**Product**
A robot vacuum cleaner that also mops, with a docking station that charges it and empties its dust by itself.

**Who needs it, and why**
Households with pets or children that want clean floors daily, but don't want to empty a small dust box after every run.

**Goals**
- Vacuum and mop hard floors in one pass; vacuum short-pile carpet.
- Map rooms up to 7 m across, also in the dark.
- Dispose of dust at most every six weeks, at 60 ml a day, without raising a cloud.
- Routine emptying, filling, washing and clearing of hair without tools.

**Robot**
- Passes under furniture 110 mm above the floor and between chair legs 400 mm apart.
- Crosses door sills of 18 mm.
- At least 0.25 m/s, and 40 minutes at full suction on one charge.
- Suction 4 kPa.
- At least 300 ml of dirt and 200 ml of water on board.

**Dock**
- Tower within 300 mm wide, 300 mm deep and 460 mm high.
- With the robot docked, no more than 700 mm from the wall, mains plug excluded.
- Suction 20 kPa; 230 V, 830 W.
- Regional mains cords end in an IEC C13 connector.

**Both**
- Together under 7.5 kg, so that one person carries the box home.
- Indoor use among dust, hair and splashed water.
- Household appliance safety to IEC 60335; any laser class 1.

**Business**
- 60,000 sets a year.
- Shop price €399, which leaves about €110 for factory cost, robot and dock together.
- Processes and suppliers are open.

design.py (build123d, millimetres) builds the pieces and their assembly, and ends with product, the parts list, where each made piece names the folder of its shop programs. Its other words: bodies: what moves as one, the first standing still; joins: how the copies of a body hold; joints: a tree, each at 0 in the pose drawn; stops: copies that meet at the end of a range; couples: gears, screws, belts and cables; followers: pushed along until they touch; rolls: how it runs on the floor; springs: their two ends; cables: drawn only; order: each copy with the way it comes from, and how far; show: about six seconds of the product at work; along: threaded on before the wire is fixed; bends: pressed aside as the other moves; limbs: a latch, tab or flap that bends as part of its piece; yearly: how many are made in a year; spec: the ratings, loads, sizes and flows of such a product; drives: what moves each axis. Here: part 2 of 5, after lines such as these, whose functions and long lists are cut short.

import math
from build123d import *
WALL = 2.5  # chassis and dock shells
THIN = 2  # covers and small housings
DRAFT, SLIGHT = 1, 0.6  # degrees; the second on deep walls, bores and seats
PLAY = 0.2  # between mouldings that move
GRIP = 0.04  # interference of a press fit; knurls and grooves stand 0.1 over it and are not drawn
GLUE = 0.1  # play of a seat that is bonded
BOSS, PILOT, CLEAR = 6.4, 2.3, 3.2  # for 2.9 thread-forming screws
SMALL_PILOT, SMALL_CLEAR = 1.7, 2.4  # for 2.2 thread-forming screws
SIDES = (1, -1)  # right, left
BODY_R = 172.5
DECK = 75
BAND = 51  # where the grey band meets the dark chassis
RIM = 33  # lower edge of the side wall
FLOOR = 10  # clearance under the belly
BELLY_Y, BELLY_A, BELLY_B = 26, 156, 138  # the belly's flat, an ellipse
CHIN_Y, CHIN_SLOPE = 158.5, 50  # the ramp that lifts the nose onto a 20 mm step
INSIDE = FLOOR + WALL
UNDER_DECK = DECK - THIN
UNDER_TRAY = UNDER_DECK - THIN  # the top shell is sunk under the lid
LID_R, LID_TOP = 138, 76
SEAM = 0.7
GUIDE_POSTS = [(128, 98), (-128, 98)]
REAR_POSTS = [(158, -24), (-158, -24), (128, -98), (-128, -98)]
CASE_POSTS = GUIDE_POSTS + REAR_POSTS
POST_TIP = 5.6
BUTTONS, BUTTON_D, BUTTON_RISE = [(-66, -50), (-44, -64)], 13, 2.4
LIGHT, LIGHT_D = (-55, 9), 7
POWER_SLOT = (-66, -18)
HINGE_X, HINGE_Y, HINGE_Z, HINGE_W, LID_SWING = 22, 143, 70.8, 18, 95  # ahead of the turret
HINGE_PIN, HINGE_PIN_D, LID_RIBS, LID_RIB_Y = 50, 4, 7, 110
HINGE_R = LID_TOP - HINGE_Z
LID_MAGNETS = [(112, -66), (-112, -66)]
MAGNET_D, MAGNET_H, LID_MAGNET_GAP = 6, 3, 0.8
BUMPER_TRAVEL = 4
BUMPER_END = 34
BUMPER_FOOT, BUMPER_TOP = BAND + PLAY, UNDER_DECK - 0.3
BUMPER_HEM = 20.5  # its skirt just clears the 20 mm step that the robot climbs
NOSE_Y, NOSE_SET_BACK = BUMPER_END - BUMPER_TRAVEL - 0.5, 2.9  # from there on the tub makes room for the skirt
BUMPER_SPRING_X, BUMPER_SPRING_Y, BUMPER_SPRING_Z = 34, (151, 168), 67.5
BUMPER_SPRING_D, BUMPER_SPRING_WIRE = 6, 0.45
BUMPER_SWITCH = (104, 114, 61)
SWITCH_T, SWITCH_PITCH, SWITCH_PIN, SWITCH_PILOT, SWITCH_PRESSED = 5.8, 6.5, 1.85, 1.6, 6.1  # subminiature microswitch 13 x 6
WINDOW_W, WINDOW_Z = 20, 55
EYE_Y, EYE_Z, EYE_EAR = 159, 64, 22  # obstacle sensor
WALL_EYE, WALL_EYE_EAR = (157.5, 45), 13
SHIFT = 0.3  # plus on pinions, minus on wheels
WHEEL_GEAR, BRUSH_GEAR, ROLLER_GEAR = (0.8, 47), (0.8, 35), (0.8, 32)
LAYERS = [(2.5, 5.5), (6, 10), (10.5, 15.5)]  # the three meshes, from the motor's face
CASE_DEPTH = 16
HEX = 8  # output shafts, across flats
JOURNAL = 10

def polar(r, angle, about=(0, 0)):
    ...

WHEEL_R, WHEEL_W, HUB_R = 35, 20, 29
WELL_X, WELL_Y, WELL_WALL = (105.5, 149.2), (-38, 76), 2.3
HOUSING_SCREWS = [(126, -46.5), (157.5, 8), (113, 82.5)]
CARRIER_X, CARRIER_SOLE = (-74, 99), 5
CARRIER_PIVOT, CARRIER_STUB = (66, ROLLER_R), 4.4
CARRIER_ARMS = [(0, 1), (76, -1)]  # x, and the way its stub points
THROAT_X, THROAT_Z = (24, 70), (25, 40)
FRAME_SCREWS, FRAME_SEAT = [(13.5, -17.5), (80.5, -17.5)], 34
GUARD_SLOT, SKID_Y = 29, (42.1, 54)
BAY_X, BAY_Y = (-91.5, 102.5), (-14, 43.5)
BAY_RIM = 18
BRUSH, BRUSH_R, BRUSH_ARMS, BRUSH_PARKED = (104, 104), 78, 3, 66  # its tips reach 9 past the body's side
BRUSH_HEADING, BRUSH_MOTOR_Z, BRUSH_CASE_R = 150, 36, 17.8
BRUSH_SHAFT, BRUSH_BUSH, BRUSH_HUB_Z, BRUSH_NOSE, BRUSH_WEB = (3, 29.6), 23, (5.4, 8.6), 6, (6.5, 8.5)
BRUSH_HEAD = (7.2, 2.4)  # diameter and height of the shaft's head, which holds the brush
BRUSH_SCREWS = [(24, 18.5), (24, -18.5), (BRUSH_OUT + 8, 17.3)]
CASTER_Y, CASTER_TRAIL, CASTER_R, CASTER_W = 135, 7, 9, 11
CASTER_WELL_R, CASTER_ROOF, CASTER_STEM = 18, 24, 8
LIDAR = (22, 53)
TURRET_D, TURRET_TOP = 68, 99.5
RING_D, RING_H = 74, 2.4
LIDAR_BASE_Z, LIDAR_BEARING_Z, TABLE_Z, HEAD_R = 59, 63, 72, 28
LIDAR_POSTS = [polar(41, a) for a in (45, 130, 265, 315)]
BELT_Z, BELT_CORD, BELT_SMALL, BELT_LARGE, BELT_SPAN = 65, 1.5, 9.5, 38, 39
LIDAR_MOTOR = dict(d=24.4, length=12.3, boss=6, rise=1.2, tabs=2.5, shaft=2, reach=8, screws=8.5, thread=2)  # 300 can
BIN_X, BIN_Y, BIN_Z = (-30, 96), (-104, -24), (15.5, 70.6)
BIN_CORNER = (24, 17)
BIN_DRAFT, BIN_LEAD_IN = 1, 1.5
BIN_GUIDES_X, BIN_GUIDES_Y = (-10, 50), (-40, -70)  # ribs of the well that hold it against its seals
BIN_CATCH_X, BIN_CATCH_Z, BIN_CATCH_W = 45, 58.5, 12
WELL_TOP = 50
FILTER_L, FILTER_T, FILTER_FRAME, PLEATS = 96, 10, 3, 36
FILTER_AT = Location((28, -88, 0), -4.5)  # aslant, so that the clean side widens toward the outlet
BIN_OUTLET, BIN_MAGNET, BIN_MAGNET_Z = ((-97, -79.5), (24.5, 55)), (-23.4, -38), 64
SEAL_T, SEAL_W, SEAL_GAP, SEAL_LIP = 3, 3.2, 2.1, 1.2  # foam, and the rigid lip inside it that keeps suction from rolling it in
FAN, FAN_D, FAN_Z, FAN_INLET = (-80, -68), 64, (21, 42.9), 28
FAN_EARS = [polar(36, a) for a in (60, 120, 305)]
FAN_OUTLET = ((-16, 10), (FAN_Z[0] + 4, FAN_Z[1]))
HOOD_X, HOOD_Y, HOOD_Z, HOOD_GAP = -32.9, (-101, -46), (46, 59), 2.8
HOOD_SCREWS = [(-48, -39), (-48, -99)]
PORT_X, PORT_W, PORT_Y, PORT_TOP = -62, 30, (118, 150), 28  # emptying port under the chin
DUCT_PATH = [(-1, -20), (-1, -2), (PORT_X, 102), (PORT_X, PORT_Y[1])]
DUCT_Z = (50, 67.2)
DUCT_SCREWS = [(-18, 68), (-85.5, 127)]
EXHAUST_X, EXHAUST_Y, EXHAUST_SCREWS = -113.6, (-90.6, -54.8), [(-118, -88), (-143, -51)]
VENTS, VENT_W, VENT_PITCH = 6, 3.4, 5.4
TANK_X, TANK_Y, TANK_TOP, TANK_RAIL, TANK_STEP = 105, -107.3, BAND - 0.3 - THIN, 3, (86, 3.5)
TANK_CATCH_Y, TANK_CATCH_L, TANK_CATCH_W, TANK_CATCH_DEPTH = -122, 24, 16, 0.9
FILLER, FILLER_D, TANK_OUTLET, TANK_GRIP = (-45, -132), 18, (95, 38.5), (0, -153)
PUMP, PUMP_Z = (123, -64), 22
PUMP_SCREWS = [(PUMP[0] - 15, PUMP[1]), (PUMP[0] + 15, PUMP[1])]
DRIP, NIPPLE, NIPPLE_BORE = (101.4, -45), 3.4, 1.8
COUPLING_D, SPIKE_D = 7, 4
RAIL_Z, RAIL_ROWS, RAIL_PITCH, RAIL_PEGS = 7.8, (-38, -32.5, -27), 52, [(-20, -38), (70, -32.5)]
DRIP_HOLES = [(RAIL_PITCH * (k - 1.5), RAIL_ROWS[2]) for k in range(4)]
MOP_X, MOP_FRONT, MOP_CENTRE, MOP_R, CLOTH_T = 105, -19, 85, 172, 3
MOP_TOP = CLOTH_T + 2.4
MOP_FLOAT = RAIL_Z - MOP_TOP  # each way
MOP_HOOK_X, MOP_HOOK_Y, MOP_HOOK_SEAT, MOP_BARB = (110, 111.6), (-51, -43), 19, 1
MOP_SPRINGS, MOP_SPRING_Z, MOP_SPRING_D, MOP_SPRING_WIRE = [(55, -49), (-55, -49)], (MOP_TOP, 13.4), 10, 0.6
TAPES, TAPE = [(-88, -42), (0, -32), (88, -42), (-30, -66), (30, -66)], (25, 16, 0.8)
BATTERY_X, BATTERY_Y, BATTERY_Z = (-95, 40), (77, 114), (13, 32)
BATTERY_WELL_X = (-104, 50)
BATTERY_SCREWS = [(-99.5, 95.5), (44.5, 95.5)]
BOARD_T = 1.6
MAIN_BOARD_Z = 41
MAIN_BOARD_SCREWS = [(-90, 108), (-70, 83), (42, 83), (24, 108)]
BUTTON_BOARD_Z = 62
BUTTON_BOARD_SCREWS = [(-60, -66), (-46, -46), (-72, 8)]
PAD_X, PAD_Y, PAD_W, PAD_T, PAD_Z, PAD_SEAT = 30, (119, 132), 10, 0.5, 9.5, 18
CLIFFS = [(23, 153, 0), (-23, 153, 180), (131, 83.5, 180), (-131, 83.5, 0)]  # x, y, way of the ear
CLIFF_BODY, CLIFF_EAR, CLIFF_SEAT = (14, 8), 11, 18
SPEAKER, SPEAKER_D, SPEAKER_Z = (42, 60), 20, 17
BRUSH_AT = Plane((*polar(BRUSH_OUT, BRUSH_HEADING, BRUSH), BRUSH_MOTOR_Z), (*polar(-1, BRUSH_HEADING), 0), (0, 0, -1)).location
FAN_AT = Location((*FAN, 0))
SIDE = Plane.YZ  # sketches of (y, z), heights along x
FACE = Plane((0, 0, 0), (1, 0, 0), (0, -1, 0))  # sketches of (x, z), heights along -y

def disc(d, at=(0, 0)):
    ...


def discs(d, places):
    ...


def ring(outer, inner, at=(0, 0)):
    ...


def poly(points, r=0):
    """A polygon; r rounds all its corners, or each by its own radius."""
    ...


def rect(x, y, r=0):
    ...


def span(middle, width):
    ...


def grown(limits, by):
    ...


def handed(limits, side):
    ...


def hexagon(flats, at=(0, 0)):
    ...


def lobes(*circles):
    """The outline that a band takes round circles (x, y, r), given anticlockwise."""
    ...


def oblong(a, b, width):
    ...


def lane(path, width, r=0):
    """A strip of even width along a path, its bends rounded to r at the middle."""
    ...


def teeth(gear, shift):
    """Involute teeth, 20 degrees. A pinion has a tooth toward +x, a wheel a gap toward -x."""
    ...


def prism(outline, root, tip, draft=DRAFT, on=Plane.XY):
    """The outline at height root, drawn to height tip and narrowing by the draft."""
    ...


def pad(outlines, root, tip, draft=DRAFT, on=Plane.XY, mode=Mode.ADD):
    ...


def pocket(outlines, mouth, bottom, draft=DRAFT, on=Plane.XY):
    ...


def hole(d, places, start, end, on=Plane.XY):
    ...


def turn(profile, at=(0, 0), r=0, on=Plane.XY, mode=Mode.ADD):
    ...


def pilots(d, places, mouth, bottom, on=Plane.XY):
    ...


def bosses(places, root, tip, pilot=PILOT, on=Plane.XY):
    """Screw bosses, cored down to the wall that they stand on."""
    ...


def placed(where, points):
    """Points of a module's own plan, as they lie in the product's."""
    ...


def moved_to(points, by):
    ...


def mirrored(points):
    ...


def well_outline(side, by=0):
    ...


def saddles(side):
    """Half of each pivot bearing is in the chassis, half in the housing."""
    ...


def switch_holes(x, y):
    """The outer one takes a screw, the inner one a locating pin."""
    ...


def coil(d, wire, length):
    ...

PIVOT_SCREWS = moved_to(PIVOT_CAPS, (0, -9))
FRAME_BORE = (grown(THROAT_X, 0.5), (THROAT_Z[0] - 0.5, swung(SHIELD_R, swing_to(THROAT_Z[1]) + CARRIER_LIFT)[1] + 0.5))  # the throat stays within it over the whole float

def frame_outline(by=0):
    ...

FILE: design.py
def make_brush_gear():
    low, high = LAYERS[2]
    with BuildPart() as gear:
        pad(teeth(BRUSH_GEAR, -SHIFT), low, high, 0)
        pocket(ring(21, 8), low, low + 2.6)
        pad(disc(4), low, BRUSH_SHAFT[0], 0)
        pad(disc(JOURNAL), high, BRUSH_BUSH + PLAY, SLIGHT)
        pad(hexagon(HEX), BRUSH_BUSH + PLAY, BRUSH_MOTOR_Z - BRUSH_WEB[1], SLIGHT)
        pad(disc(BRUSH_NOSE), BRUSH_MOTOR_Z - BRUSH_WEB[1], BRUSH_SHAFT[1])
        r, neck, end = BRUSH_HEAD[0] / 2, BRUSH_SHAFT[1], BRUSH_SHAFT[1] + BRUSH_HEAD[1]
        turn([(0, neck), (r, neck), (r, neck + 0.6), (r - 1, end), (0, end)])  # the soft hub snaps over it; two slides in the mould form the neck
        pilots(PILOT, [(0, 0)], end, low + 2)  # cores the shaft
    return gear.part


BRUSH_SLOPE = [(12, 6.2), (BRUSH_R, 0.4)]  # middle of the arms: radius, height; the floor bends their tips up


def make_side_brush():
    """Three soft arms, each ending in a tuft of three fingers."""
    ((r0, z0), (r1, z1)), (low, high) = BRUSH_SLOPE, BRUSH_HUB_Z
    fork = (BRUSH_R - 32, 0)
    fingers = [oblong(fork, polar(30.6, lean, fork), 2) for lean in (-10, 0, 10)]
    arm = lobes((10, 0, 4.5), (fork[0] + 1, 0, 2.2)).fuse(*fingers)
    with BuildPart() as brush:
        turn([(0, low), (r0 - 4, low), (r0, z0 - 1.4), (r1, z1 - 0.6), (r1, z1 + 0.6), (r0, z0 + 1.4), (r0 - 4, high), (0, high)])
        pad(disc(27).fuse(*[arm.rotate(Axis.Z, 360 * k / BRUSH_ARMS) for k in range(BRUSH_ARMS)]), -1, 9, 0, mode=Mode.INTERSECT)
        pad(disc(13.6), 7, 12.6)
        pocket(hexagon(HEX + 0.05).rotate(Axis.Z, BRUSH_HEADING - BRUSH_PARKED), 12.8, BRUSH_WEB[1], SLIGHT)
        hole(BRUSH_NOSE + PLAY, [(0, 0)], *BRUSH_WEB)
        pocket(disc(9.5), low, BRUSH_WEB[0])  # room for the shaft's head
    return brush.part


# ======== Caster

CASTER_AXLE = (-CASTER_TRAIL, CASTER_R)
CASTER_TOP = BATTERY_Z[1] + 3  # the stem's bearing ends level with the battery well


def make_caster_fork():
    """Its cheeks slope down ahead of the roller and lift it onto a step. Its stem and thrust face get the gears' grease."""
    top, half = CASTER_ROOF - 0.6, CASTER_W / 2 + 0.3
    cheek = poly([(-14, top - 2), (-11.5, 4.5), (0.5, 4), (14.5, 14.5), (14.8, top - 2)], [0, 3, 1.5, 2, 0])
    with BuildPart() as fork:
        pad(disc(2 * CASTER_WELL_R - 1.4), top - 2.4, top)
        add([prism(cheek, -9, 9, 0, SIDE) & prism(rect(handed(x, side), span(0, 40)), top - 2.4, 4) for side in SIDES for x in [(half, half + 2.6)]])
        add(prism(poly([(3.6, top - 2), (3.9, 9.5), (14.5, top - 5), (14.8, top - 2)]), -2, 2, 0, SIDE) & prism(rect(span(0, 3), span(0, 40)), top - 2.4, 4))
        pad(disc(CASTER_STEM + 4), top, CASTER_ROOF)  # thrust face
        pad(disc(CASTER_STEM), CASTER_ROOF, CASTER_TOP + PLAY, SLIGHT)
        pilots(PILOT, [(0, 0)], CASTER_TOP + PLAY, top - 0.5)
        hole(3 - GRIP, [CASTER_AXLE], -10, 10, SIDE)
    return fork.part


def make_caster_roller():
    half = CASTER_W / 2
    with BuildPart() as roller:
        turn([(1.55, -half), (CASTER_R - 1.2, -half), (CASTER_R, 0), (CASTER_R - 1.2, half), (1.55, half)], r=[0, 1, 12, 1, 0])
        add([prism(ring(12.4, 6.6), side * half, side * 1.2, 2) for side in SIDES], mode=Mode.SUBTRACT)
    return roller.part


# ======== Lidar

INDEX_SENSOR = (-HEAD_R + 2, 0)
CORE_SCREWS, CORE_Z = [(0, 17.5), (0, -17.5)], TABLE_Z + 6
LIDAR_EYES = [(side * 7, CORE_Z + 8) for side in SIDES]
TURRET_FOOT = UNDER_TRAY - THIN


def groove(d):
    """Radius and height of the belt groove in a pulley of diameter d at the cord's middle."""
    return [(d / 2 + 0.9, BELT_Z - 1.3), (d / 2 - BELT_CORD / 2, BELT_Z - 0.5), (d / 2 - BELT_CORD / 2, BELT_Z + 0.5), (d / 2 + 0.9, BELT_Z + 1.3)]


def make_lidar_base():
    top, motor = LIDAR_BASE_Z + THIN, (BELT_SPAN, 0)
    with BuildPart() as base:
        pad([disc(48), oblong((0, 0), motor, 26), oblong((0, 0), INDEX_SENSOR, 8), *[oblong((0, 0), at, 10) for at in LIDAR_POSTS]], LIDAR_BASE_Z, top)
        pad(disc(23.6), top, LIDAR_BEARING_Z)
        pad(disc(20 - GLUE), LIDAR_BEARING_Z, LIDAR_BEARING_Z + 7, SLIGHT)  # bearing 6804, bonded
        pocket(disc(16), LIDAR_BASE_Z, LIDAR_BEARING_Z + 3)
        pocket(disc(15.2), LIDAR_BEARING_Z + 7, LIDAR_BEARING_Z + 5)  # seat of the power coil
        pad([disc(3.2, (x * 0.865, y * 0.865)) for x, y in LIDAR_POSTS], top, TURRET_FOOT)  # hold the turret up
        pad(disc(7.4, INDEX_SENSOR), top, 67)
        pocket(disc(4 + 2 * GLUE, INDEX_SENSOR), 67, 63.5, SLIGHT)
        pocket(disc(2.8, INDEX_SENSOR), 63.5, LIDAR_BASE_Z)
        hole(5, [(0, 0)], LIDAR_BASE_Z, LIDAR_BEARING_Z + 7)
        hole(LIDAR_MOTOR["boss"] + 0.1, [motor], LIDAR_BASE_Z, top)
        hole(2.2, [(BELT_SPAN, side * LIDAR_MOTOR["screws"]) for side in SIDES], LIDAR_BASE_Z, top)
        hole(CLEAR, LIDAR_POSTS, LIDAR_BASE_Z, top)
    return base.part


def make_turntable():
    """Pulley, bearing seat and the slotted rim that tells the angle."""
    under, r = TABLE_Z - THIN, BELT_LARGE / 2 + 0.9
    with BuildPart() as table:
        turn([(16.13, LIDAR_BEARING_Z - 0.4), (r - 0.1, LIDAR_BEARING_Z - 0.4), *groove(BELT_LARGE), (r + 0.1, under), (HEAD_R, under), (HEAD_R, TABLE_Z), (14, TABLE_Z), (14, under), (16.05, under)])
        pad(ring(47.2, 44), TABLE_Z, TABLE_Z + 4)
        bosses(CORE_SCREWS, TABLE_Z, CORE_Z, SMALL_PILOT)
        pocket([rect((HEAD_R - 3.6, HEAD_R + 1), span(0, 4 if k else 2)).rotate(Axis.Z, 24 * k + 12) for k in range(15)], TABLE_Z, under, 2)
    return table.part


def make_lidar_head():
    """Cap over the range finder, open for its laser and its lens."""
    with BuildPart() as cap:
        turn([(23.7, TABLE_Z), (25.4, TABLE_Z), (25, TURRET_TOP - 3.5), (0, TURRET_TOP - 3.5), (0, TURRET_TOP - 5.2), (23.3, TURRET_TOP - 5.2)], r=[0, 0, 2.5, 0, 0, 1])
        pocket(discs(9, LIDAR_EYES), 30, 18, 0, SIDE)
    return cap.part


def make_lidar_pulley():
    r = BELT_SMALL / 2 + 0.9
    with BuildPart() as pulley:
        turn([(1 - GRIP / 2, BELT_Z - 2), (r, BELT_Z - 2), *groove(BELT_SMALL), (r, BELT_Z + 2), (1 - GRIP / 2, BELT_Z + 2)])
    return pulley.part


def make_turret():
    """Black to the eye, clear to the lidar's infrared; the green ring is welded onto its shoulder."""
    r, shoulder = TURRET_D / 2, TURRET_TOP - RING_H
    with BuildPart() as turret:
        turn([(r - 1.8, TURRET_FOOT), (r + 3.3, TURRET_FOOT), (r + 3.3, UNDER_TRAY), (r + 0.1, UNDER_TRAY), (r - 0.2, shoulder), (r - 0.7, shoulder), (r - 0.7, TURRET_TOP), (0, TURRET_TOP + 0.4), (0, TURRET_TOP - 1.6), (r - 2.3, TURRET_TOP - 2)], r=[0] * 9 + [0.8])
    return turret.part


def make_turret_ring():
    r = TURRET_D / 2 - 0.7 + GLUE / 2
    with BuildPart() as rim:
        turn([(r, TURRET_TOP - RING_H), (RING_D / 2, TURRET_TOP - RING_H), (RING_D / 2, TURRET_TOP), (r, TURRET_TOP)], r=[0, 0, 1.6, 0])
    return rim.part


# ======== Bin and air path

PORT_SLOPE = (PORT_TOP - FLOOR) / (PORT_Y[1] - PORT_Y[0])
DUCT_X = DUCT_PATH[0][0]


def bin_outline(by=0, front=0):
    (x0, x1), (y0, y1) = grown(BIN_X, by), grown(BIN_Y, by)
    corner = [(x1 - BIN_CORNER[0] - 0.7 * by, y0), (x1, y0 + BIN_CORNER[1] + 0.47 * by)]
    return poly([(x0, y0), *corner, (x1, y1 + front), (x0, y1 + front)], [max(r + by, 1.5) for r in (2.5, 8, 8, 6, 4)])


def bin_face(z):
    """How far the bin's wall leans in at that height."""
    return (BIN_Z[1] - z) * math.tan(math.radians(BIN_DRAFT))


def bin_front_windows():
    return [prism(window, -BIN_Y[1] - 4, -BIN_Y[1] + 3.2, 0, FACE) for window in (frame_outline(), rect(*BIN_PORT, 2))]


def catch_window(way):
    """Where the lid's barb enters the front wall (1) or the rear wall (-1)."""
    wall = BIN_Y[way > 0]
    return prism(rect(span(BIN_CATCH_X, BIN_CATCH_W + 0.4), (BIN_CATCH_Z - 2.8, BIN_CATCH_Z + 0.05)), -wall - 4 * way, -wall + 2.6 * way, 0, FACE)


def bin_side_window():
    return prism(rect(*BIN_OUTLET, 3), BIN_X[0] - 4, BIN_X[0] + 3.2, 0, SIDE)


def filter_rails(width):
    """A channel for each end of the filter; the left one is tied to the bin's wall."""
    x, y = FILTER_L / 2 + 1.25, FILTER_T / 2 + 1.25
    paths = [[(side * (x - 4.5), -y), (side * x, -y), (side * x, y), (side * (x - 4.5), y)] for side in SIDES] + [[(-x, y), (-x - 12, y)]]
    return [lane(path, width).moved(FILTER_AT) for path in paths]


def filter_ledge(short, height=0):
    """Suction presses the filter's gasket on it, along the bin's floor and under the lid. At its height it lies in one plane with the drafted rails."""
    return rect(span(0, FILTER_L - 2 * short), span(-FILTER_T / 2 - 0.85 - height * math.tan(math.radians(SLIGHT)), 1.6)).moved(FILTER_AT)


def make_bin():
    """The dam behind the inlet keeps the dirt in; the filter stands across the whole back."""
    floor = BIN_Z[0] + THIN
    dam = [(THROAT_X[0] - 4, BIN_Y[1] - 2), (THROAT_X[0] - 4, BIN_Y[1] - 17), (THROAT_X[1] + 4, BIN_Y[1] - 17), (THROAT_X[1] + 4, BIN_Y[1] - 2)]
    with BuildPart() as box:
        pad(bin_outline(), BIN_Z[1], BIN_Z[0], BIN_DRAFT)
        chamfer(box.faces().sort_by(Axis.Z)[0].edges(), BIN_LEAD_IN)  # slips past the seals
        pocket(bin_outline(-THIN), BIN_Z[1], floor, BIN_DRAFT)
        pad(lane(dam, 2.1, 5), floor, THROAT_Z[1] + 8, SLIGHT)
        add([prism(rail, floor, BIN_Z[1], SLIGHT) & prism(bin_outline(-1), BIN_Z[1], floor, BIN_DRAFT) for rail in filter_rails(2.4)])
        pad(filter_ledge(2), floor, floor + FILTER_FRAME, 0)
        add([*bin_front_windows(), bin_side_window(), catch_window(1), catch_window(-1)], mode=Mode.SUBTRACT)
    return box.part


def make_bin_lid():
    """Two wells to pinch it by and two catches that let go at 25 N each; the skirt leads the dock's suction down to the bin's floor."""
    top, front = BIN_Z[1] + THIN, BIN_Y[1] - THIN - 0.3
    skirt = [(DUCT_X - 16, front), (DUCT_X - 16, front - 15), (DUCT_X + 16, front - 15), (DUCT_X + 16, front)]
    wells, tip = [(22, -61), (52, -61)], BIN_CATCH_Z - 2.6
    catch = [(-0.1, BIN_Z[1]), (-0.3, BIN_CATCH_Z + 0.15), (0.45, BIN_CATCH_Z - 0.7), (0.45, BIN_CATCH_Z - 1.1), (-0.4, tip), (-1.6, tip), (-1.85, BIN_Z[1])]
    with BuildPart() as lid:
        pad(bin_outline(), BIN_Z[1], top)
        lip = (bin_outline(-THIN - 0.1) - bin_outline(-THIN - 1.6)).cut(*filter_rails(3), rect(span(0, FILTER_L), span(0, FILTER_T + 1)).moved(FILTER_AT))
        pad(list(lip.faces()), BIN_Z[1], BIN_Z[1] - 3, 0)
        for way in SIDES:
            hook = prism(poly([(BIN_Y[way > 0] + way * (y - THIN), z) for y, z in catch]), *span(BIN_CATCH_X, BIN_CATCH_W + 2), 0, SIDE)
            add(hook & prism(rect(span(BIN_CATCH_X, BIN_CATCH_W), grown(BIN_Y, 5)), BIN_Z[1], tip))
        add(prism(lane(skirt, 2.2, 5), BIN_Z[1], BIN_Z[0] + 16, SLIGHT) & prism(bin_outline(-THIN - 0.5), BIN_Z[1], BIN_Z[0], BIN_DRAFT))
        pad(filter_ledge(3.2, BIN_Z[1] - BIN_Z[0] - THIN - FILTER_FRAME), BIN_Z[1], BIN_Z[1] - FILTER_FRAME, 0)
        pad(disc(MAGNET_D + 2.6, BIN_MAGNET), BIN_Z[1], BIN_MAGNET_Z, SLIGHT)  # its magnet tells the robot that the bin is in
        hole(MAGNET_D + GLUE, [BIN_MAGNET], BIN_MAGNET_Z, BIN_MAGNET_Z + MAGNET_H)
        hole(MAGNET_D - 1.5, [BIN_MAGNET], BIN_MAGNET_Z, BIN_Z[1])
        pad([rect(span(x, 21.6), span(y, 29.6), 7.8) for x, y in wells], BIN_Z[1], top - 11, 3)
        pocket([rect(span(x, 18), span(y, 26), 6) for x, y in wells], top, top - 9.2, 3)
    return lid.part


def make_emptying_duct():
    """From the bin, over the roller, to the port under the chin."""
    (x, y), floor = DUCT_PATH[0], DUCT_Z[0] + THIN
    outlet = (span(PORT_X, PORT_W - 3), (PORT_Y[0] + 5, PORT_Y[1] - 4))
    with BuildPart() as duct:
        pad(lane(DUCT_PATH, PORT_W + 2 * THIN, 25), *DUCT_Z, SLIGHT)
        pad([oblong(at, root, 9) for at, root in zip(DUCT_SCREWS, ((-30, 61), (-75, 127)))], DUCT_Z[0], floor)
        pocket(lane([(x, y - 2), *DUCT_PATH[1:-1], (PORT_X, PORT_Y[1] - THIN)], PORT_W + 0.3, 25), DUCT_Z[1], floor, SLIGHT)
        pad(rect(grown(outlet[0], 1.4), grown(outlet[1], 1.4), 3.4), DUCT_Z[0], DUCT_Z[0] - 2)  # spigot
        pocket(rect(*outlet, 2), floor, DUCT_Z[0] - 2)
        hole(CLEAR, DUCT_SCREWS, DUCT_Z[0], floor)
    return duct.part


def make_emptying_duct_cover():
    with BuildPart() as cover:
        pad(lane(DUCT_PATH, PORT_W + 2 * THIN - 0.3, 25), DUCT_Z[1], DUCT_Z[1] + 1.6)
        pad(lane(DUCT_PATH, PORT_W + 0.1, 25) & rect(span(0, 200), (DUCT_PATH[0][1] + 8, PORT_Y[1] - THIN - 0.1)), DUCT_Z[1], DUCT_Z[1] - 0.6)  # locates it for welding
    return cover.part


FLAP_T, FLAP_PANEL, FLAP_W, FLAP_HINGE, FLAP_SEAT, SEAT_T = 0.8, 2.4, PORT_W - 0.6, DUCT_Z[1] - 0.7, DUCT_PATH[0][1] - 0.8, 1.4
FLAP_EDGE = DUCT_Z[0] + THIN + 0.5
VALVE_FRAME = (span(DUCT_X, PORT_W + 5), (DUCT_Z[0], DUCT_Z[1] + 1.6))
BIN_PORT = (span(DUCT_X, 26), (DUCT_Z[0] + 4, DUCT_Z[1] - 1.8))


def make_flap_valve():
    """A thick flap on a thin hinge, in the duct's mouth: the robot's fan pulls it onto its seat, where 4 kPa bow it 0.1; the dock's blower pulls it open."""
    face, (x0, x1), low = -FLAP_SEAT, span(DUCT_X, FLAP_W + 1), FLAP_EDGE - 0.5
    with BuildPart() as valve:
        pad(rect(*VALVE_FRAME, 1), face - FLAP_T, face, 0, FACE)
        pad(rect(span(DUCT_X, FLAP_W), (FLAP_EDGE, FLAP_HINGE - 2.2)), face, face - FLAP_PANEL, 0, FACE)
        pocket(lane([(x0, FLAP_HINGE), (x0, low), (x1, low), (x1, FLAP_HINGE)], 1), face - FLAP_T, face, 0, FACE)
    return valve.part


def make_flap_seat():
    """Rigid; the flap lies on it by 1.5 all round."""
    with BuildPart() as seat:
        pad(rect(*VALVE_FRAME, 1) - rect(*BIN_PORT, 2), 0, SEAT_T, 0)
    return seat.part


def make_flap_seal():
    """Between the flap's seat and the bin."""
    with BuildPart() as seal:
        pad(rect(*VALVE_FRAME, 1) - rect(*BIN_PORT, 2), 0, 3, 0)
    return seal.part


HOOD_BOX = (HOOD_Y, (BIN_OUTLET[1][0] - 4, HOOD_Z[1]))
HOOD_EAR, HOOD_FLANGE = (HOOD_Z[0] - 0.3, HOOD_Z[0] + 2.3), 1.4


def hood_flange():
    return rect(*[grown(v, HOOD_FLANGE) for v in HOOD_BOX], 4 + HOOD_FLANGE)


def make_fan_hood():
    """Leads the filtered air over to the fan's inlet."""
    arm, end = ((HOOD_Y[0] + 8, HOOD_Y[1]), HOOD_Z), FAN[0] - FAN_INLET / 2 - 8
    lean = poly([(HOOD_X, BIN_Z[1]), (HOOD_X, BIN_Z[0]), *[(BIN_X[0] + bin_face(z) - HOOD_GAP, z) for z in BIN_Z]])
    with BuildPart() as hood:
        pad(hood_flange(), HOOD_X, HOOD_X - THIN, SLIGHT, SIDE)
        add(prism(hood_flange() - rect(*[grown(v, -THIN) for v in HOOD_BOX], 2), HOOD_X, HOOD_X + THIN, on=SIDE) & prism(lean, *handed(BIN_Y, -1), 0, FACE))  # the seal's land leans as the bin's wall does
        pad(rect(*HOOD_BOX, 4), HOOD_X, HOOD_X - 11, SLIGHT, SIDE)
        pad(rect(*arm, 4), HOOD_X, end, SLIGHT, SIDE)
        pad([rect((y - 4.4, y + 10.5), HOOD_EAR) for _, y in HOOD_SCREWS[1:]] + [rect((y - 11.5, y + 4.4), HOOD_EAR) for _, y in HOOD_SCREWS[:1]], HOOD_X, HOOD_SCREWS[0][0] - 4.5, SLIGHT, SIDE)
        pocket(rect(*[grown(v, -THIN) for v in HOOD_BOX], 2), HOOD_X, HOOD_X - 9, SLIGHT, SIDE)
        pocket(rect(*[grown(v, -THIN) for v in arm], 2), HOOD_X, end + THIN, SLIGHT, SIDE)
        hole(FAN_INLET, [FAN], HOOD_Z[0], HOOD_Z[0] + 4)
        hole(CLEAR, HOOD_SCREWS, *HOOD_EAR)
    return hood.part


def make_hood_seal():
    with BuildPart() as seal:
        pad(hood_flange() - rect(*[grown(v, -4) for v in HOOD_BOX], 2), 0, 4, 0)
    return seal.part


def make_exhaust_cover():
    """Shuts the chamber that leads the fan's air out through the vents."""
    with BuildPart() as cover:
        pad([rect((-BODY_R, EXHAUST_X + 4), grown(EXHAUST_Y, 1.1), 2) & disc(2 * (BODY_R - WALL - 0.4)), *discs(8, EXHAUST_SCREWS)], FAN_Z[1], FAN_Z[1] + THIN)
        hole(CLEAR, EXHAUST_SCREWS, FAN_Z[1], FAN_Z[1] + THIN)
    return cover.part


def make_fan_seal():
    with BuildPart() as seal:
        pad(ring(FAN_INLET + 15, FAN_INLET + 1), 0, 5, 0)
    return seal.part


# ======== Water tank and mop


def tank_plan(inset=0):
    """The front wall steps back for the hose coupling."""
    (step, back), x, y = TANK_STEP, TANK_X - inset, TANK_Y - inset
    return poly([(-x, -200), (x, -200), (x, y - back), (step - 0.4 * inset, y - back), (step - back - 0.4 * inset, y), (-x, y)], [0, 0, 4.5 - inset, 0, 0, 4.5 - inset])


def tank_outline(inset):
    return tank_plan(inset) & disc(2 * (BODY_R - inset))


FILLER_SEAT = TANK_TOP - 0.4
VALVE_Y = TANK_Y - TANK_STEP[1] - (TANK_TOP - TANK_OUTLET[1] - 5) * math.tan(math.radians(SLIGHT))
SPIKE_Y = TANK_Y + 0.7 - (TANK_OUTLET[1] + 4 - FLOOR + 1) * math.tan(math.radians(SLIGHT))


def tank_catch(by=0):
    """In (y, z): the bead on the bay's tongue. The tank goes in at 8 N and lets go at 15."""
    y, tip = TANK_CATCH_Y, TANK_TOP + THIN - TANK_CATCH_DEPTH - by
    return poly([(y + 1.2, BAND + 0.2), (y, tip), (y - 1 - 4 * by, tip), (y - 3.6 - 4 * by, BAND + 0.2)])


def make_tank():
    """Holds 240 ml. It is the back of the dark band and pulls out by the hollow in its underside, to be filled at a tap."""
    with BuildPart() as tank:
        pad(tank_plan(), TANK_TOP, FLOOR - 1, SLIGHT)
        add(belly(), mode=Mode.INTERSECT)
        add((prism(tank_plan(THIN), TANK_TOP, FLOOR, SLIGHT) & belly(THIN)) - prism(rect(span(TANK_GRIP[0], 44), span(TANK_GRIP[1], 16), 7), FLOOR, RIM + 3, 3), mode=Mode.SUBTRACT)
        pocket(rect(span(TANK_GRIP[0], 40), span(TANK_GRIP[1], 12), 5), FLOOR, RIM + 1, 3)
        hole(COUPLING_D + GLUE, [TANK_OUTLET], -VALVE_Y - 1, -VALVE_Y + 3, FACE)
    return tank.part


def make_tank_lid():
    """Its edges run on the ledges of the bay, and the bay's tongue drops into its dent."""
    top, seat = TANK_TOP + THIN, FILLER_SEAT
    with BuildPart() as lid:
        pad(rect(span(0, 2 * (TANK_X + TANK_RAIL - 0.4)), (-200, TANK_Y), 2) & disc(2 * BODY_R), TANK_TOP, top)
        pad(tank_outline(THIN + 0.15) - tank_outline(THIN + 1.4), TANK_TOP, TANK_TOP - 1.5, 0)  # locates it for welding
        pad(oblong(FILLER, moved_to([FILLER], (8, 0))[0], FILLER_D + 8), TANK_TOP, seat - THIN)
        pad(disc(FILLER_D + 3.4, FILLER), seat, seat - 4.5)
        pocket(oblong(FILLER, moved_to([FILLER], (8, 0))[0], FILLER_D + 4), top, seat)
        pocket(disc(FILLER_D, FILLER), seat, seat - 4.5, SLIGHT)
        pocket(tank_catch(0.1), *span(0, TANK_CATCH_W + 2), 0, SIDE)
    return lid.part


def make_tank_plug():
    """With a tab to pull, and a seat for the valve that lets air in and no water out."""
    r = FILLER_D / 2
    with BuildPart() as plug:
        turn([(1.9, 0), (r - 2, 0), (r - 2, -4.5), (r - 0.5, -4.5), (r + 0.3, -3.5), (r + 0.3, 0), (r + 1.5, 0), (r + 1.5, 2), (1.9, 2)])
        pad(oblong((r, 0), (r + 5, 0), 7), 0.8, 2, 0)
    return plug.part


def make_drip_rail():
    """Welded under the belly. Its channel forks twice, so that the way to each of the four holes is the same."""
    feed, fork, row = RAIL_ROWS
    x, y = DRIP
    paths = [[DRIP, (x - feed + y, feed), (0, feed), (0, fork)], [(-RAIL_PITCH, row), (-RAIL_PITCH, fork), (RAIL_PITCH, fork), (RAIL_PITCH, row)], DRIP_HOLES[:2], DRIP_HOLES[2:]]
    left = DRIP_HOLES[0][0] - 4.5
    with BuildPart() as rail:
        pad(poly([(left, row + 3.5), (left, feed - 3.5), (x - 9, feed - 3.5), (x - 2, y - 3.5), (x + 3.5, y - 3.5), (x + 3.5, row + 3.5)], [3, 3, 0, 3, 3, 3]), FLOOR, RAIL_Z, 25)
        pocket([lane(path, 2) for path in paths] + discs(2.6, [DRIP, *DRIP_HOLES]), FLOOR, FLOOR - 1.2, 0)
        pad(discs(2.4, RAIL_PEGS), FLOOR, FLOOR + 1.4, 0)
        hole(1, DRIP_HOLES, FLOOR, RAIL_Z)
    return rail.part


def mop_outline(inset=0):
    with BuildSketch() as sketch:
        with Locations((0, MOP_CENTRE)):
            Circle(MOP_R - inset)
        with Locations((0, MOP_FRONT - inset)):
            Rectangle(2 * (MOP_X - inset), MOP_R, align=(Align.CENTER, Align.MAX), mode=Mode.INTERSECT)
        fillet(sketch.vertices(), 5 - inset)
    return sketch.face()


def mop_lip():
    """In (y, z): it rides up a sill."""
    return poly([(MOP_FRONT, CLOTH_T), (MOP_FRONT + 4, CLOTH_T + 3), (MOP_FRONT + 4, FLOOR - MOP_FLOAT - 0.2), (MOP_FRONT + 3, FLOOR - MOP_FLOAT - 0.2), (MOP_FRONT - 1, MOP_TOP), (MOP_FRONT - 1, CLOTH_T)])


def make_mop_plate():
    """Floats on two springs. Its two hooks snap into the belly and let go at 9 N each, so that the mop comes off for carpets."""
    (x0, x1), catch = MOP_HOOK_X, MOP_HOOK_SEAT + MOP_FLOAT
    hook = [(x0 - 0.3, MOP_TOP), (x1 - 0.2, MOP_TOP), (x1, catch - 0.1), (x1 + MOP_BARB, catch + 0.6), (x1 + MOP_BARB, catch + 1), (x1 - 0.3, catch + 3.6), (x0 + 0.2, catch + 3.6)]
    with BuildPart() as plate:
        pad([mop_outline(), rect(span(0, 2 * x1 - 0.4), MOP_HOOK_Y)], MOP_TOP, CLOTH_T, 0)
        pad(mop_lip(), *span(0, 2 * (MOP_X - 6)), 0, SIDE)
        for side in SIDES:
            add(prism(poly([(side * x, z) for x, z in hook]), *handed(MOP_HOOK_Y, -1), 0, FACE) & prism(rect(handed((x0 - 2, x1 + 2), side), MOP_HOOK_Y), MOP_TOP, catch + 4, SLIGHT))
        pad([ring(MOP_SPRING_D - 2 * MOP_SPRING_WIRE + GRIP, 6, at) for at in MOP_SPRINGS], MOP_TOP, MOP_TOP + 1.8, 0)  # the springs' end coils grip these
        pocket([rect(span(x, TAPE[0] + 0.6), span(y, TAPE[1] + 0.6), 1) for x, y in TAPES], CLOTH_T, CLOTH_T + TAPE[2])
        pocket([oblong((x - 5, y), (x + 5, y), 6) for x, y in DRIP_HOLES], MOP_TOP, CLOTH_T, 0)
    return plate.part


def make_mop_spring():
    return coil(MOP_SPRING_D, MOP_SPRING_WIRE, MOP_SPRING_Z[1] - MOP_SPRING_Z[0])


def make_mop_cloth():
    with BuildPart() as cloth:
        pad(mop_outline(), 0, CLOTH_T, 0)
    return cloth.part


# ======== Chassis and covers

BATTERY_WELL = (BATTERY_WELL_X, grown(BATTERY_Y, 0.7))
BATTERY_SEAT = FLOOR + 5.4
BATTERY_LEAD, BATTERY_PLUG, BATTERY_PLUG_Z = (44.5, 106.3), (5.4, 10), (15, 27)
PAD_SCREWS = [(side * PAD_X, PAD_Y[1] + 5.5) for side in SIDES]
CLIFF_SCREWS = [polar(CLIFF_EAR, way, (x, y)) for x, y, way in CLIFFS]
PUMP_SEAT = PUMP_Z + 10


def belly(wall=0):
    """The tub's outside, or what lies that far inside it. The belly falls back gently behind and steeply ahead."""
    r, run = BODY_R - 0.3 - wall, 1 / math.tan(math.radians(CHIN_SLOPE))
    chin = [(CHIN_Y - wall * math.hypot(1, run) + rise * run, FLOOR + rise) for rise in (-5, 25)]
    with BuildPart() as tub:
        with BuildSketch(Plane.XY.offset(FLOOR + wall)):
            with Locations((0, BELLY_Y - 0.24 * wall)):
                Ellipse(BELLY_A - 0.56 * wall, BELLY_B - 0.44 * wall)
        with BuildSketch(Plane.XY.offset(RIM + 0.68 * wall)):
            Circle(r)
        loft(ruled=True)
        turn([(0, RIM + 0.68 * wall), (r, RIM + 0.68 * wall), (r + 0.3, BAND + wall), (0, BAND + wall)])
        pocket(rect(span(0, 400), (NOSE_Y - 0.7 - wall, 200)) - disc(2 * (BODY_R - NOSE_SET_BACK - 0.7 - wall)), FLOOR, BAND + WALL + 1)
        pocket(poly([*chin, *[(2 * BODY_R, z) for _, z in chin[::-1]]]), -BODY_R, BODY_R, 0, SIDE)
    return tub.part


def port_height(y):
    return FLOOR + (y - PORT_Y[0]) * PORT_SLOPE


def port_recess(wall=0):
    """The sloping notch under the chin that rides onto the dock's nozzle."""
    end, rise = PORT_Y[1] + 4, 1.15 * wall
    ramp = poly([(PORT_Y[0] - 8, port_height(PORT_Y[0] - 8) + rise), (BODY_R + 5, port_height(PORT_Y[0] - 8)), (BODY_R + 5, port_height(end) + rise), (end, port_height(end) + rise)])
    return prism(ramp, PORT_X - 30, PORT_X + 30, 0, SIDE) & prism(rect(span(PORT_X, PORT_W + 12.6 + 2 * wall), (100, 190)), 0, 40)


def wheel_well(side, by=0):
    return prism(well_outline(side, by), WHEEL_R, FLOOR - 1, -DRAFT)


def towers(places, top):
    """Tall bosses, cored from below."""
    pad(discs(BOSS + 1, places), FLOOR, top, SLIGHT)
    pilots(PILOT, places, top, top - 11)
    pocket(discs(4.2, places), FLOOR - 1, top - 12.5, SLIGHT)


def tank_bay(by=0):
    return rect(span(0, 2 * (TANK_X + TANK_RAIL + 0.4 + by)), (-200, TANK_Y + 0.7 + by))


def tank_ledges():
    """They carry the tank; each has a window over it, so that the mould needs no slide."""
    return [rect(handed((TANK_X + 0.3, TANK_X + TANK_RAIL + 0.4), side), (-140, TANK_Y - 1)) for side in SIDES]


def mop_slots(by=0):
    return [rect(handed(grown((MOP_HOOK_X[0] - MOP_BARB - 0.2, MOP_HOOK_X[1]), PLAY + by), side), grown(MOP_HOOK_Y, PLAY + by), by) for side in SIDES]

def webs():
    """They close the narrow gaps between posts and walls, where the mould would have fins of steel."""
    bay_wall, vent_wall = TANK_Y + 1.5, EXHAUST_Y[0]
    rows = [(post, (1.07 * post[0], 1.07 * post[1]), 8.6, BAND) for post in GUIDE_POSTS]
    rows += [((x, y), (x, WELL_Y[1] + 1), 4.8, WHEEL_R) for x, y in mirrored(HOUSING_SCREWS[2:])]
    rows += [((x, y), (math.copysign(WELL_X[1] + 1, x), y), 7, WHEEL_R) for x, y in REAR_POSTS[:2]]
    rows += [((-107.2, 77.5), (-103, 73.3), 4, WHEEL_R), (HOOD_SCREWS[1], (HOOD_SCREWS[1][0], bay_wall), 4.4, FAN_Z[1]), ((76, BIN_Y[0] + 4), (76, bay_wall), 9, WELL_TOP)]
    rows += [((-129.5, REAR_POSTS[3][1]), (-129.5, vent_wall), 9.6, FAN_Z[1]), (EXHAUST_SCREWS[0], (EXHAUST_X, EXHAUST_SCREWS[0][1]), 5.6, FAN_Z[1] - 2)]
    return [prism(lane([start, end], width), FLOOR, top, SLIGHT) for start, end, width, top in rows]


def duct_relief():
    return rect(span(PORT_X, PORT_W + 5), (PORT_Y[1] - 10, PORT_Y[1] + 0.3))


def vents():
    rows = [EXHAUST_Y[1] - 4.4 - VENT_PITCH * k for k in range(VENTS)]
    return [oblong((EXHAUST_X - (4 if y > EXHAUST_SCREWS[0][1] + 5 else 11), y), (-math.sqrt((BODY_R - 6.5) ** 2 - y * y), y), VENT_W) for y in rows]


def make_chassis():
    """The dark tub that carries every module."""
    caster, bay = (0, CASTER_Y), [rect(BAY_X, BAY_Y, 2), rect((BAY_X[0], CARRIER_X[0] + 2.5), (BAY_Y[1] - 5, 58), 2)]
    bay += [rect(span(x, 3.8), (BAY_Y[1] - 5, SKID_Y[1] + 1), 1) for x, _ in CARRIER_ARMS]
    reach = bin_face(BIN_Z[0]) - 0.05
    guides = [rect(span(x, 2.6), (BIN_Y[0] - 1.8, BIN_Y[0] + reach)) for x in BIN_GUIDES_X] + [rect((BIN_X[1] - reach, BIN_X[1] + 1.8), span(y, 2.6)) for y in BIN_GUIDES_Y]
    chimney = (span(PORT_X, PORT_W + 0.4), (PORT_Y[0] + 3.3, PORT_Y[1] - 2.3))
    seats = [(mirrored(HOUSING_SCREWS), WHEEL_R), (FRAME_SCREWS, FRAME_SEAT), (EXHAUST_SCREWS, FAN_Z[1]), (PUMP_SCREWS, PUMP_SEAT), (placed(FAN_AT, FAN_EARS), FAN_Z[0]), (PIVOT_SCREWS, CARRIER_PIVOT[1]), (PAD_SCREWS + CLIFF_SCREWS, CLIFF_SEAT), (placed(BRUSH_AT, BRUSH_SCREWS), BRUSH_MOTOR_Z - CASE_DEPTH - THIN)]
    with BuildPart() as chassis:
        pad(disc(2 * BODY_R + 10), FLOOR - 2, BAND, 0)
        add(belly(WALL), mode=Mode.SUBTRACT)
        # wells and walls
        pad(tank_bay(2.6), FLOOR, BAND, SLIGHT)
        add(webs())
        pad(bin_outline(2.8, 1.7), FLOOR, WELL_TOP, SLIGHT)
        pocket(bin_outline(0.3, 1.7), BAND, BIN_Z[0], SLIGHT)
        pad(guides, BIN_Z[0], WELL_TOP, BIN_DRAFT)
        add(prism(bin_outline(-4), BIN_Z[0], INSIDE) & belly(WALL + 0.2).moved(Location((0, 0, -0.2))), mode=Mode.SUBTRACT)
        pocket(rect((BIN_X[0] - 6, BIN_X[0] + 2), (BIN_Y[0] + 0.2, HOOD_Y[1] + 12)), WELL_TOP, HOOD_BOX[1][0] - 1.5)
        for across, low in ((grown(FRAME_BORE[0], SEAL_LIP + SEAL_W + 1), FRAME_BORE[1][0] - SEAL_LIP - SEAL_W - 0.3), (grown([x for x, _ in FRAME_SCREWS], 4.5), FRAME_SEAT)):
            pocket(rect(across, (BIN_Y[1] - 1, BIN_Y[1] + 6)), WELL_TOP, low)
        add([wheel_well(side, WELL_WALL) for side in SIDES] + [port_recess(WALL)])
        pad([rect(*[grown(v, WALL) for v in BATTERY_WELL], 6.5)], FLOOR, CASTER_TOP)
        pad(disc(2 * (CASTER_WELL_R + WALL), caster), FLOOR, CASTER_ROOF + WALL)
        pad(disc(CASTER_STEM + 5, caster), CASTER_ROOF, CASTER_TOP)
        pad(rect(*[grown(v, 2.3) for v in chimney], 4.8), FLOOR, DUCT_Z[0], SLIGHT)
        pad(discs(11, CASE_POSTS), FLOOR, BAND, SLIGHT)
        pad(disc(SPEAKER_D + 4.6, SPEAKER), FLOOR, SPEAKER_Z + 3)
        pad(rect(grown(BAY_X, 1), (BAY_Y[0] - 2.7, BAY_Y[0] - 0.5)), FLOOR, BAY_RIM)
        pad([rect(x, (BAY_Y[1] + 0.5, BAY_Y[1] + 2.7)) for x in ((-28, -3), (3, 73), (79, BAY_X[1] + 1))], FLOOR, BAY_RIM - 3)
        pad([rect((x + way * 1.8, x + way * 5.6), span(CARRIER_PIVOT[0] - 1, 13)) for x, way in CARRIER_ARMS], FLOOR, CARRIER_PIVOT[1])
        pad(lane([(-BODY_R, EXHAUST_Y[0]), (EXHAUST_X, EXHAUST_Y[0]), (EXHAUST_X, EXHAUST_Y[1]), (-BODY_R, EXHAUST_Y[1])], 2.3), FLOOR, FAN_Z[1], SLIGHT)
        pocket(rect(span(EXHAUST_X, 5), grown([FAN[1] + y for y in FAN_OUTLET[0]], 0.3)), FAN_Z[1], FAN_OUTLET[1][0] - 0.1, SLIGHT)
        pad(mop_slots(1.8), FLOOR, MOP_HOOK_SEAT)
        pad(discs(MOP_SPRING_D + 5, MOP_SPRINGS), FLOOR, MOP_SPRING_Z[1] + 1.8)
        pad(disc(NIPPLE, DRIP), FLOOR, INSIDE + 8)  # hose nipple over the mop
        # screw seats
        add([prism(disc(BOSS + 0.4, at), FLOOR, top, SLIGHT) for places, top in seats for at in places])
        towers(DUCT_SCREWS, DUCT_Z[0])
        towers(HOOD_SCREWS, HOOD_EAR[0] + 0.15)
        bosses(MAIN_BOARD_SCREWS, CASTER_TOP - 1, MAIN_BOARD_Z)
        add(belly(), mode=Mode.INTERSECT)
        # the tank's bay, shut off from the electrics
        pocket(tank_bay(), FLOOR - 1, BAND, SLIGHT)
        pad(tank_bay(2.15) & disc(2 * (BODY_R - 2.6)), BAND, BAND + THIN)
        add([prism(ledge, TANK_TOP, TANK_TOP - WALL, 0) & belly() for ledge in tank_ledges()])
        add([(prism(ledge, TANK_TOP, RIM, SLIGHT) & belly()) - prism(disc(2 * (BODY_R - 2.4)), RIM, TANK_TOP, SLIGHT) for ledge in tank_ledges()])
        pocket([ledge & rect(span(0, 2 * (TANK_X + TANK_RAIL - 0.05)), (-200, 0)) for ledge in tank_ledges()], BAND, BAND + THIN, 0)
        tongue = [(side * (TANK_CATCH_W + 1.5) / 2, y) for side, ys in ((-1, (-TANK_CATCH_L, 2.4)), (1, (2.4, -TANK_CATCH_L))) for y in ys]
        pocket(lane(moved_to(tongue, (0, TANK_CATCH_Y)), 1.5), BAND, BAND + THIN, 0)
        pad(tank_catch(), *span(0, TANK_CATCH_W), 0, SIDE)
        hole(SPIKE_D + 1 - GRIP, [TANK_OUTLET], -TANK_Y, -TANK_Y - 4, FACE)
        # openings
        pocket(mop_slots(), MOP_HOOK_SEAT, FLOOR, -SLIGHT)
        pocket(discs(MOP_SPRING_D + 1, MOP_SPRINGS), FLOOR, MOP_SPRING_Z[1])
        hole(2.5, RAIL_PEGS, FLOOR, FLOOR + 1.5)
        pocket([well_outline(side, WELL_WALL + PLAY) for side in SIDES], BAND, WHEEL_R, 0)
        pocket(duct_relief(), BAND, DUCT_Z[0], 0)
        pocket(rect(*chimney, 2.5), DUCT_Z[0], FLOOR, SLIGHT)
        add([wheel_well(side) for side in SIDES] + [port_recess()], mode=Mode.SUBTRACT)
        for side in SIDES:
            saddles(side)
        pocket(rect(*BATTERY_WELL, 4), FLOOR, BATTERY_Z[1] + 0.5)
        pad([lane([at, (wall, at[1])], 4.6) for at, wall in zip(BATTERY_SCREWS, grown(BATTERY_WELL_X, 1))], BATTERY_Z[1] + 0.5, BATTERY_SEAT, SLIGHT)
        bosses(BATTERY_SCREWS, BATTERY_Z[1] + 0.5, BATTERY_SEAT)
        pocket(disc(2 * CASTER_WELL_R, caster), FLOOR, CASTER_ROOF)
        pocket(disc(CASTER_STEM + 0.2, caster), CASTER_ROOF, CASTER_TOP, SLIGHT)
        pocket(discs(7.4, CASE_POSTS), FLOOR, BAND - THIN, SLIGHT)
        hole(CLEAR, CASE_POSTS, BAND - THIN, BAND)
        pocket(rect(span(BATTERY_LEAD[0], 9), span(BATTERY_LEAD[1], 13), 1.5), BATTERY_Z[1], CASTER_TOP, 0)  # passes the battery lead's plug
        pocket(disc(SPEAKER_D + 2 * GLUE, SPEAKER), SPEAKER_Z + 3, SPEAKER_Z, SLIGHT)
        pocket(disc(SPEAKER_D - 3, SPEAKER), SPEAKER_Z, INSIDE)
        windows = [rect(span(x, PAD_W + 0.6), grown(PAD_Y, 0.6)) for x, _ in PAD_SCREWS]
        windows += [rect(*[span(0, v + 0.4) for v in CLIFF_BODY]).moved(Location((x, y, 0), way)) for x, y, way in CLIFFS]
        pocket(bay + windows + [disc(15.5, BRUSH)], FLOOR, INSIDE + 1, 0)
        pocket(vents(), FLOOR, RIM + 2, 0)
        hole(3.4, [SPEAKER, *[polar(5.4, a, SPEAKER) for a in range(0, 360, 60)]], FLOOR, INSIDE)
        pocket(disc(NIPPLE_BORE + 0.2, DRIP), FLOOR, INSIDE + 8, SLIGHT)
        add([prism(disc(CARRIER_STUB + PLAY, CARRIER_PIVOT), x, x + way * 9, 0, SIDE) for x, way in CARRIER_ARMS], mode=Mode.SUBTRACT)
        add([prism(disc(PILOT, at), top, max(top - 11, FLOOR - 1), SLIGHT) for places, top in seats for at in places], mode=Mode.SUBTRACT)
    return chassis.part


def make_battery_cover():
    with BuildPart() as cover:
        pad(rect(*[grown(v, -0.3) for v in BATTERY_WELL], 4), FLOOR, FLOOR + THIN)
        pad([rect(span(x, 1.5), grown(BATTERY_Y, -2)) for x in (-80, -50, -20, 10, 30)], FLOOR + THIN, BATTERY_Z[0])
        pad(discs(8.2, BATTERY_SCREWS), FLOOR + THIN, BATTERY_SEAT)
        pocket(discs(6, BATTERY_SCREWS), FLOOR, BATTERY_SEAT - THIN)
        hole(CLEAR, BATTERY_SCREWS, FLOOR, BATTERY_SEAT)
    return cover.part


PAD_PATH = [(PAD_Y[1] + 10.5, PAD_SEAT + PAD_T / 2), (PAD_Y[1], PAD_SEAT + PAD_T / 2), (PAD_Y[1], PAD_Z + PAD_T / 2), (PAD_Y[0], PAD_Z + PAD_T / 2), (PAD_Y[0], PAD_SEAT - 2)]
PAD_BEND = 2 * PAD_T


def make_charging_pad():
    with BuildPart() as strip:
        pad(lane(PAD_PATH, PAD_T, PAD_BEND + PAD_T / 2), -PAD_W / 2, PAD_W / 2, 0, SIDE)
        hole(CLEAR, [(0, PAD_SCREWS[0][1])], PAD_SEAT - 1, PAD_SEAT + 2)
    return strip.part


def post_lugs(places, foot, top, centre=(0, 0)):
    """Ears that reach in from a band of the side wall to the top shell's posts."""
    ends = [polar(BODY_R - 7, math.degrees(math.atan2(y - centre[1], x)), centre) for x, y in places]
    pad([oblong(at, end, 11) for at, end in zip(places, ends)], foot, top)


def make_rear_band():
    with BuildPart() as band:
        pad(ring(2 * BODY_R, 2 * BODY_R - 4.6) & rect(span(0, 400), (-200, NOSE_Y)), BAND, UNDER_DECK, SLIGHT)
        post_lugs(REAR_POSTS, BAND, BAND + 2.4)
        hole(POST_TIP + 0.3, REAR_POSTS, BAND, BAND + 2.4)
    return band.part


BUMPER_CENTRE = (0, BUMPER_TRAVEL)
BUMPER_SWITCHES = [(side * BUMPER_SWITCH[0], BUMPER_SWITCH[1]) for side in SIDES]


def make_bumper():
    """The whole nose, down to the height that the robot climbs. Slides back on two posts, against two springs, onto two switches."""
    wall, rest = disc(2 * BODY_R - 2, BUMPER_CENTRE), BUMPER_SPRING_Z - BUMPER_SPRING_D / 2
    with BuildPart() as bumper:
        for edge in (BUMPER_TOP, BUMPER_HEM):
            pad(ring(2 * BODY_R, 2 * BODY_R - 4.6, BUMPER_CENTRE) & rect(span(0, 400), (BUMPER_END, 200)), BUMPER_FOOT, edge, SLIGHT)
        pocket(rect(span(PORT_X, PORT_W + 16), (100, 200)), BUMPER_HEM, PORT_TOP + 3)  # passes the dock's nozzle
        pad([rect(span(x, 13), (y - 6.5, 200), 3) & wall for x, y in GUIDE_POSTS], BUMPER_FOOT, BUMPER_FOOT + THIN)
        for side in SIDES:
            pad(rect(span(side * BUMPER_SPRING_X, 3), (BUMPER_SPRING_Y[0] + 5, 200)) & wall, BUMPER_FOOT, rest)
            pad(rect(span(side * BUMPER_SPRING_X, 2.5), (BUMPER_SPRING_Y[1] - 0.05, 200)) & wall, rest, rest + BUMPER_SPRING_D + 0.5)
            pad(rect(span(side * (BUMPER_SWITCH[0] + 4.4), 2.6), (BUMPER_SWITCH[1] + SWITCH_PRESSED + BUMPER_TRAVEL - 0.2, 200)) & wall, BUMPER_FOOT, BUMPER_SWITCH[2] + SWITCH_T)
        pocket([oblong((x, y), (x, y + BUMPER_TRAVEL - 0.2), POST_TIP + 0.2).moved(Location((0, 0.1, 0))) for x, y in GUIDE_POSTS], BUMPER_FOOT, BUMPER_FOOT + THIN, 0)
        pocket(rect(span(0, 2 * WINDOW_W), (BODY_R - 4, 200)), BUMPER_TOP, WINDOW_Z)
        pocket(rect((BODY_R - 14, 200), span(WALL_EYE[1], 12)), BUMPER_TOP, EYE_Z - 3)
    return bumper.part


def make_bumper_window():
    """Infrared-clear pane before the obstacle and docking sensor."""
    with BuildPart() as pane:
        add(prism(ring(2 * BODY_R - 0.2, 2 * BODY_R - 4.4, BUMPER_CENTRE), WINDOW_Z, BUMPER_TOP, SLIGHT) & prism(rect(span(0, 2 * WINDOW_W - 0.1), (150, 200)), BUMPER_TOP, WINDOW_Z))
    return pane.part


def make_bumper_spring():
    return coil(BUMPER_SPRING_D, BUMPER_SPRING_WIRE, BUMPER_SPRING_Y[1] - BUMPER_SPRING_Y[0])


HINGE, HINGE_ON = (HINGE_Y, HINGE_Z), SIDE.offset(HINGE_X)
HINGE_NOTCH, HINGE_FOOT, HINGE_BACK = HINGE_W + 3, HINGE_Z - HINGE_R, HINGE_Y - HINGE_R - 0.3
HINGE_STOP = HINGE_Y + (HINGE_R + (DECK - HINGE_Z) * math.sin(math.radians(LID_SWING - 90))) / math.cos(math.radians(LID_SWING - 90))
LID_EDGE, LID_MAGNET_Z = DECK + 0.3, UNDER_DECK - 2.5
DECK_MAGNET_Z = LID_MAGNET_Z - LID_MAGNET_GAP - MAGNET_H
EYE_SCREWS = [(EYE_EAR, EYE_Y), (-EYE_EAR, EYE_Y), (WALL_EYE[0], WALL_EYE[1] - WALL_EYE_EAR)]


def hinge_sides(inner, outer, width):
    return [rect((HINGE_X + side * inner, HINGE_X + side * outer), span(HINGE_Y, width)) for side in SIDES]


def wedge(across, start, shallow, deep, end=HINGE_BACK):
    """A rib or trough under the deck that deepens toward the hinge."""
    flank = poly([(start - 1, UNDER_DECK), (start - 1, UNDER_DECK - shallow), (end + 1, UNDER_DECK - deep), (end + 1, UNDER_DECK)])
    return prism(flank, *grown(across, 1), 0, SIDE) & prism(rect(across, (start, end)), UNDER_DECK, UNDER_DECK - deep - 1, SLIGHT)


def make_top_shell():
    """The white deck, sunk under the lid; the lidar, buttons and upper sensors hang from it."""
    recess = LID_R + SEAM
    with BuildPart() as shell:
        turn([(0, UNDER_TRAY), (recess + 2, UNDER_TRAY), (recess + 2.5, UNDER_DECK), (BODY_R, UNDER_DECK), (BODY_R, DECK), (recess, DECK), (recess - 0.1, UNDER_DECK), (0, UNDER_DECK)], r=[0, 0, 0, 0, 1.5, 0, 0, 0])
        pad(ring(2 * BODY_R - 4.6, 2 * BODY_R - 7.6) & rect(span(0, 400), (-200, 20)), UNDER_DECK, UNDER_DECK - 2.2)  # centres the rear band
        pad(discs(POST_TIP + 0.4, CASE_POSTS), UNDER_DECK, BAND, SLIGHT)
        pad([rect(span(x, w), span(y, h)) for x, y in CASE_POSTS for w, h in ((9, 1.4), (1.4, 9))], UNDER_DECK, BAND + 2.4, SLIGHT)  # shoulders over the band and the bumper
        pilots(PILOT, CASE_POSTS, BAND, UNDER_DECK)
        bosses(moved_to(LIDAR_POSTS, LIDAR), UNDER_TRAY, LIDAR_BASE_Z + THIN)
        bosses(BUTTON_BOARD_SCREWS, UNDER_TRAY, BUTTON_BOARD_Z + BOARD_T)
        bosses(EYE_SCREWS, UNDER_DECK, EYE_Z)
        screws, pins = zip(*[switch_holes(*switch) for switch in BUMPER_SWITCHES])
        seat = BUMPER_SWITCH[2] + SWITCH_T
        pad(discs(4.6, screws) + discs(3.2, pins), UNDER_DECK, seat)
        pad(discs(SWITCH_PIN, pins), seat, seat - 3, 0)
        pilots(SWITCH_PILOT, screws, seat, UNDER_DECK)
        for side in SIDES:  # a trough for each bumper spring
            x, (y0, y1), half = side * BUMPER_SPRING_X, BUMPER_SPRING_Y, BUMPER_SPRING_D / 2 + 0.9
            pad(lane([(x - half, y1 - 5), (x - half, y0 - 0.7), (x + half, y0 - 0.7), (x + half, y1 - 5)], 1.6), UNDER_DECK, BUMPER_SPRING_Z - 2.6)
            pad(rect(span(x, 1.6), (y0 - 1, y1 - 5)), UNDER_DECK, BUMPER_SPRING_Z + BUMPER_SPRING_D / 2 + 0.1)
        add(wedge(span(HINGE_X, 2 * HINGE_NOTCH), LID_RIB_Y - 4, 2.2, 7.4))  # takes the lid's ribs, and backs the pin's seats
        add([wedge(span(HINGE_X + side * HINGE_PIN / 2, 1.6), LID_RIB_Y + 8, 2.2, 6.6, HINGE_Y - 4) for side in SIDES])
        pad(hinge_sides(HINGE_W, HINGE_PIN / 2 + 1, 12.4), UNDER_DECK, HINGE_FOOT)
        add(wedge(span(HINGE_X, 2 * HINGE_W + 0.6), LID_RIB_Y - 2, 0.5, 5.7, HINGE_BACK + 1), mode=Mode.SUBTRACT)
        pocket(hinge_sides(HINGE_NOTCH, HINGE_PIN / 2 + 2, HINGE_PIN_D + 0.2), HINGE_FOOT - 1, UNDER_DECK, 0)
        pocket(rect(span(HINGE_X, 2 * HINGE_NOTCH), (recess - 9, HINGE_STOP)), DECK, UNDER_DECK, 0)
        pocket(rect(span(HINGE_X, 2 * HINGE_NOTCH), (HINGE_BACK, HINGE_STOP)), UNDER_DECK, HINGE_Z - 0.6, 0)
        pocket(rect(span(HINGE_X, 2 * HINGE_W + 0.6), (HINGE_BACK, HINGE_Y + 7)), UNDER_DECK, HINGE_FOOT - 1, 0)
        hole(HINGE_PIN_D + 0.1, [HINGE], -HINGE_NOTCH, HINGE_NOTCH, HINGE_ON)
        for at in LID_MAGNETS:
            turn([(0, UNDER_TRAY), (7, UNDER_TRAY), (6.9, LID_MAGNET_Z - 2), (4.8, LID_MAGNET_Z - 2), (4.7, DECK_MAGNET_Z - 1.6), (0, DECK_MAGNET_Z - 1.6)], at)
        pocket(discs(10.6, LID_MAGNETS), UNDER_DECK, LID_MAGNET_Z - PLAY)
        hole(MAGNET_D + GLUE, LID_MAGNETS, LID_MAGNET_Z - PLAY, DECK_MAGNET_Z)
        openings = [bin_outline(0.5), disc(TURRET_D + 1, LIDAR), disc(LIGHT_D + GLUE, LIGHT), *discs(BUTTON_D + 0.6, BUTTONS)]
        pocket(openings + [rect(span(POWER_SLOT[0], 7), span(POWER_SLOT[1], 14), 2)], UNDER_TRAY, UNDER_DECK, 0)
    return shell.part
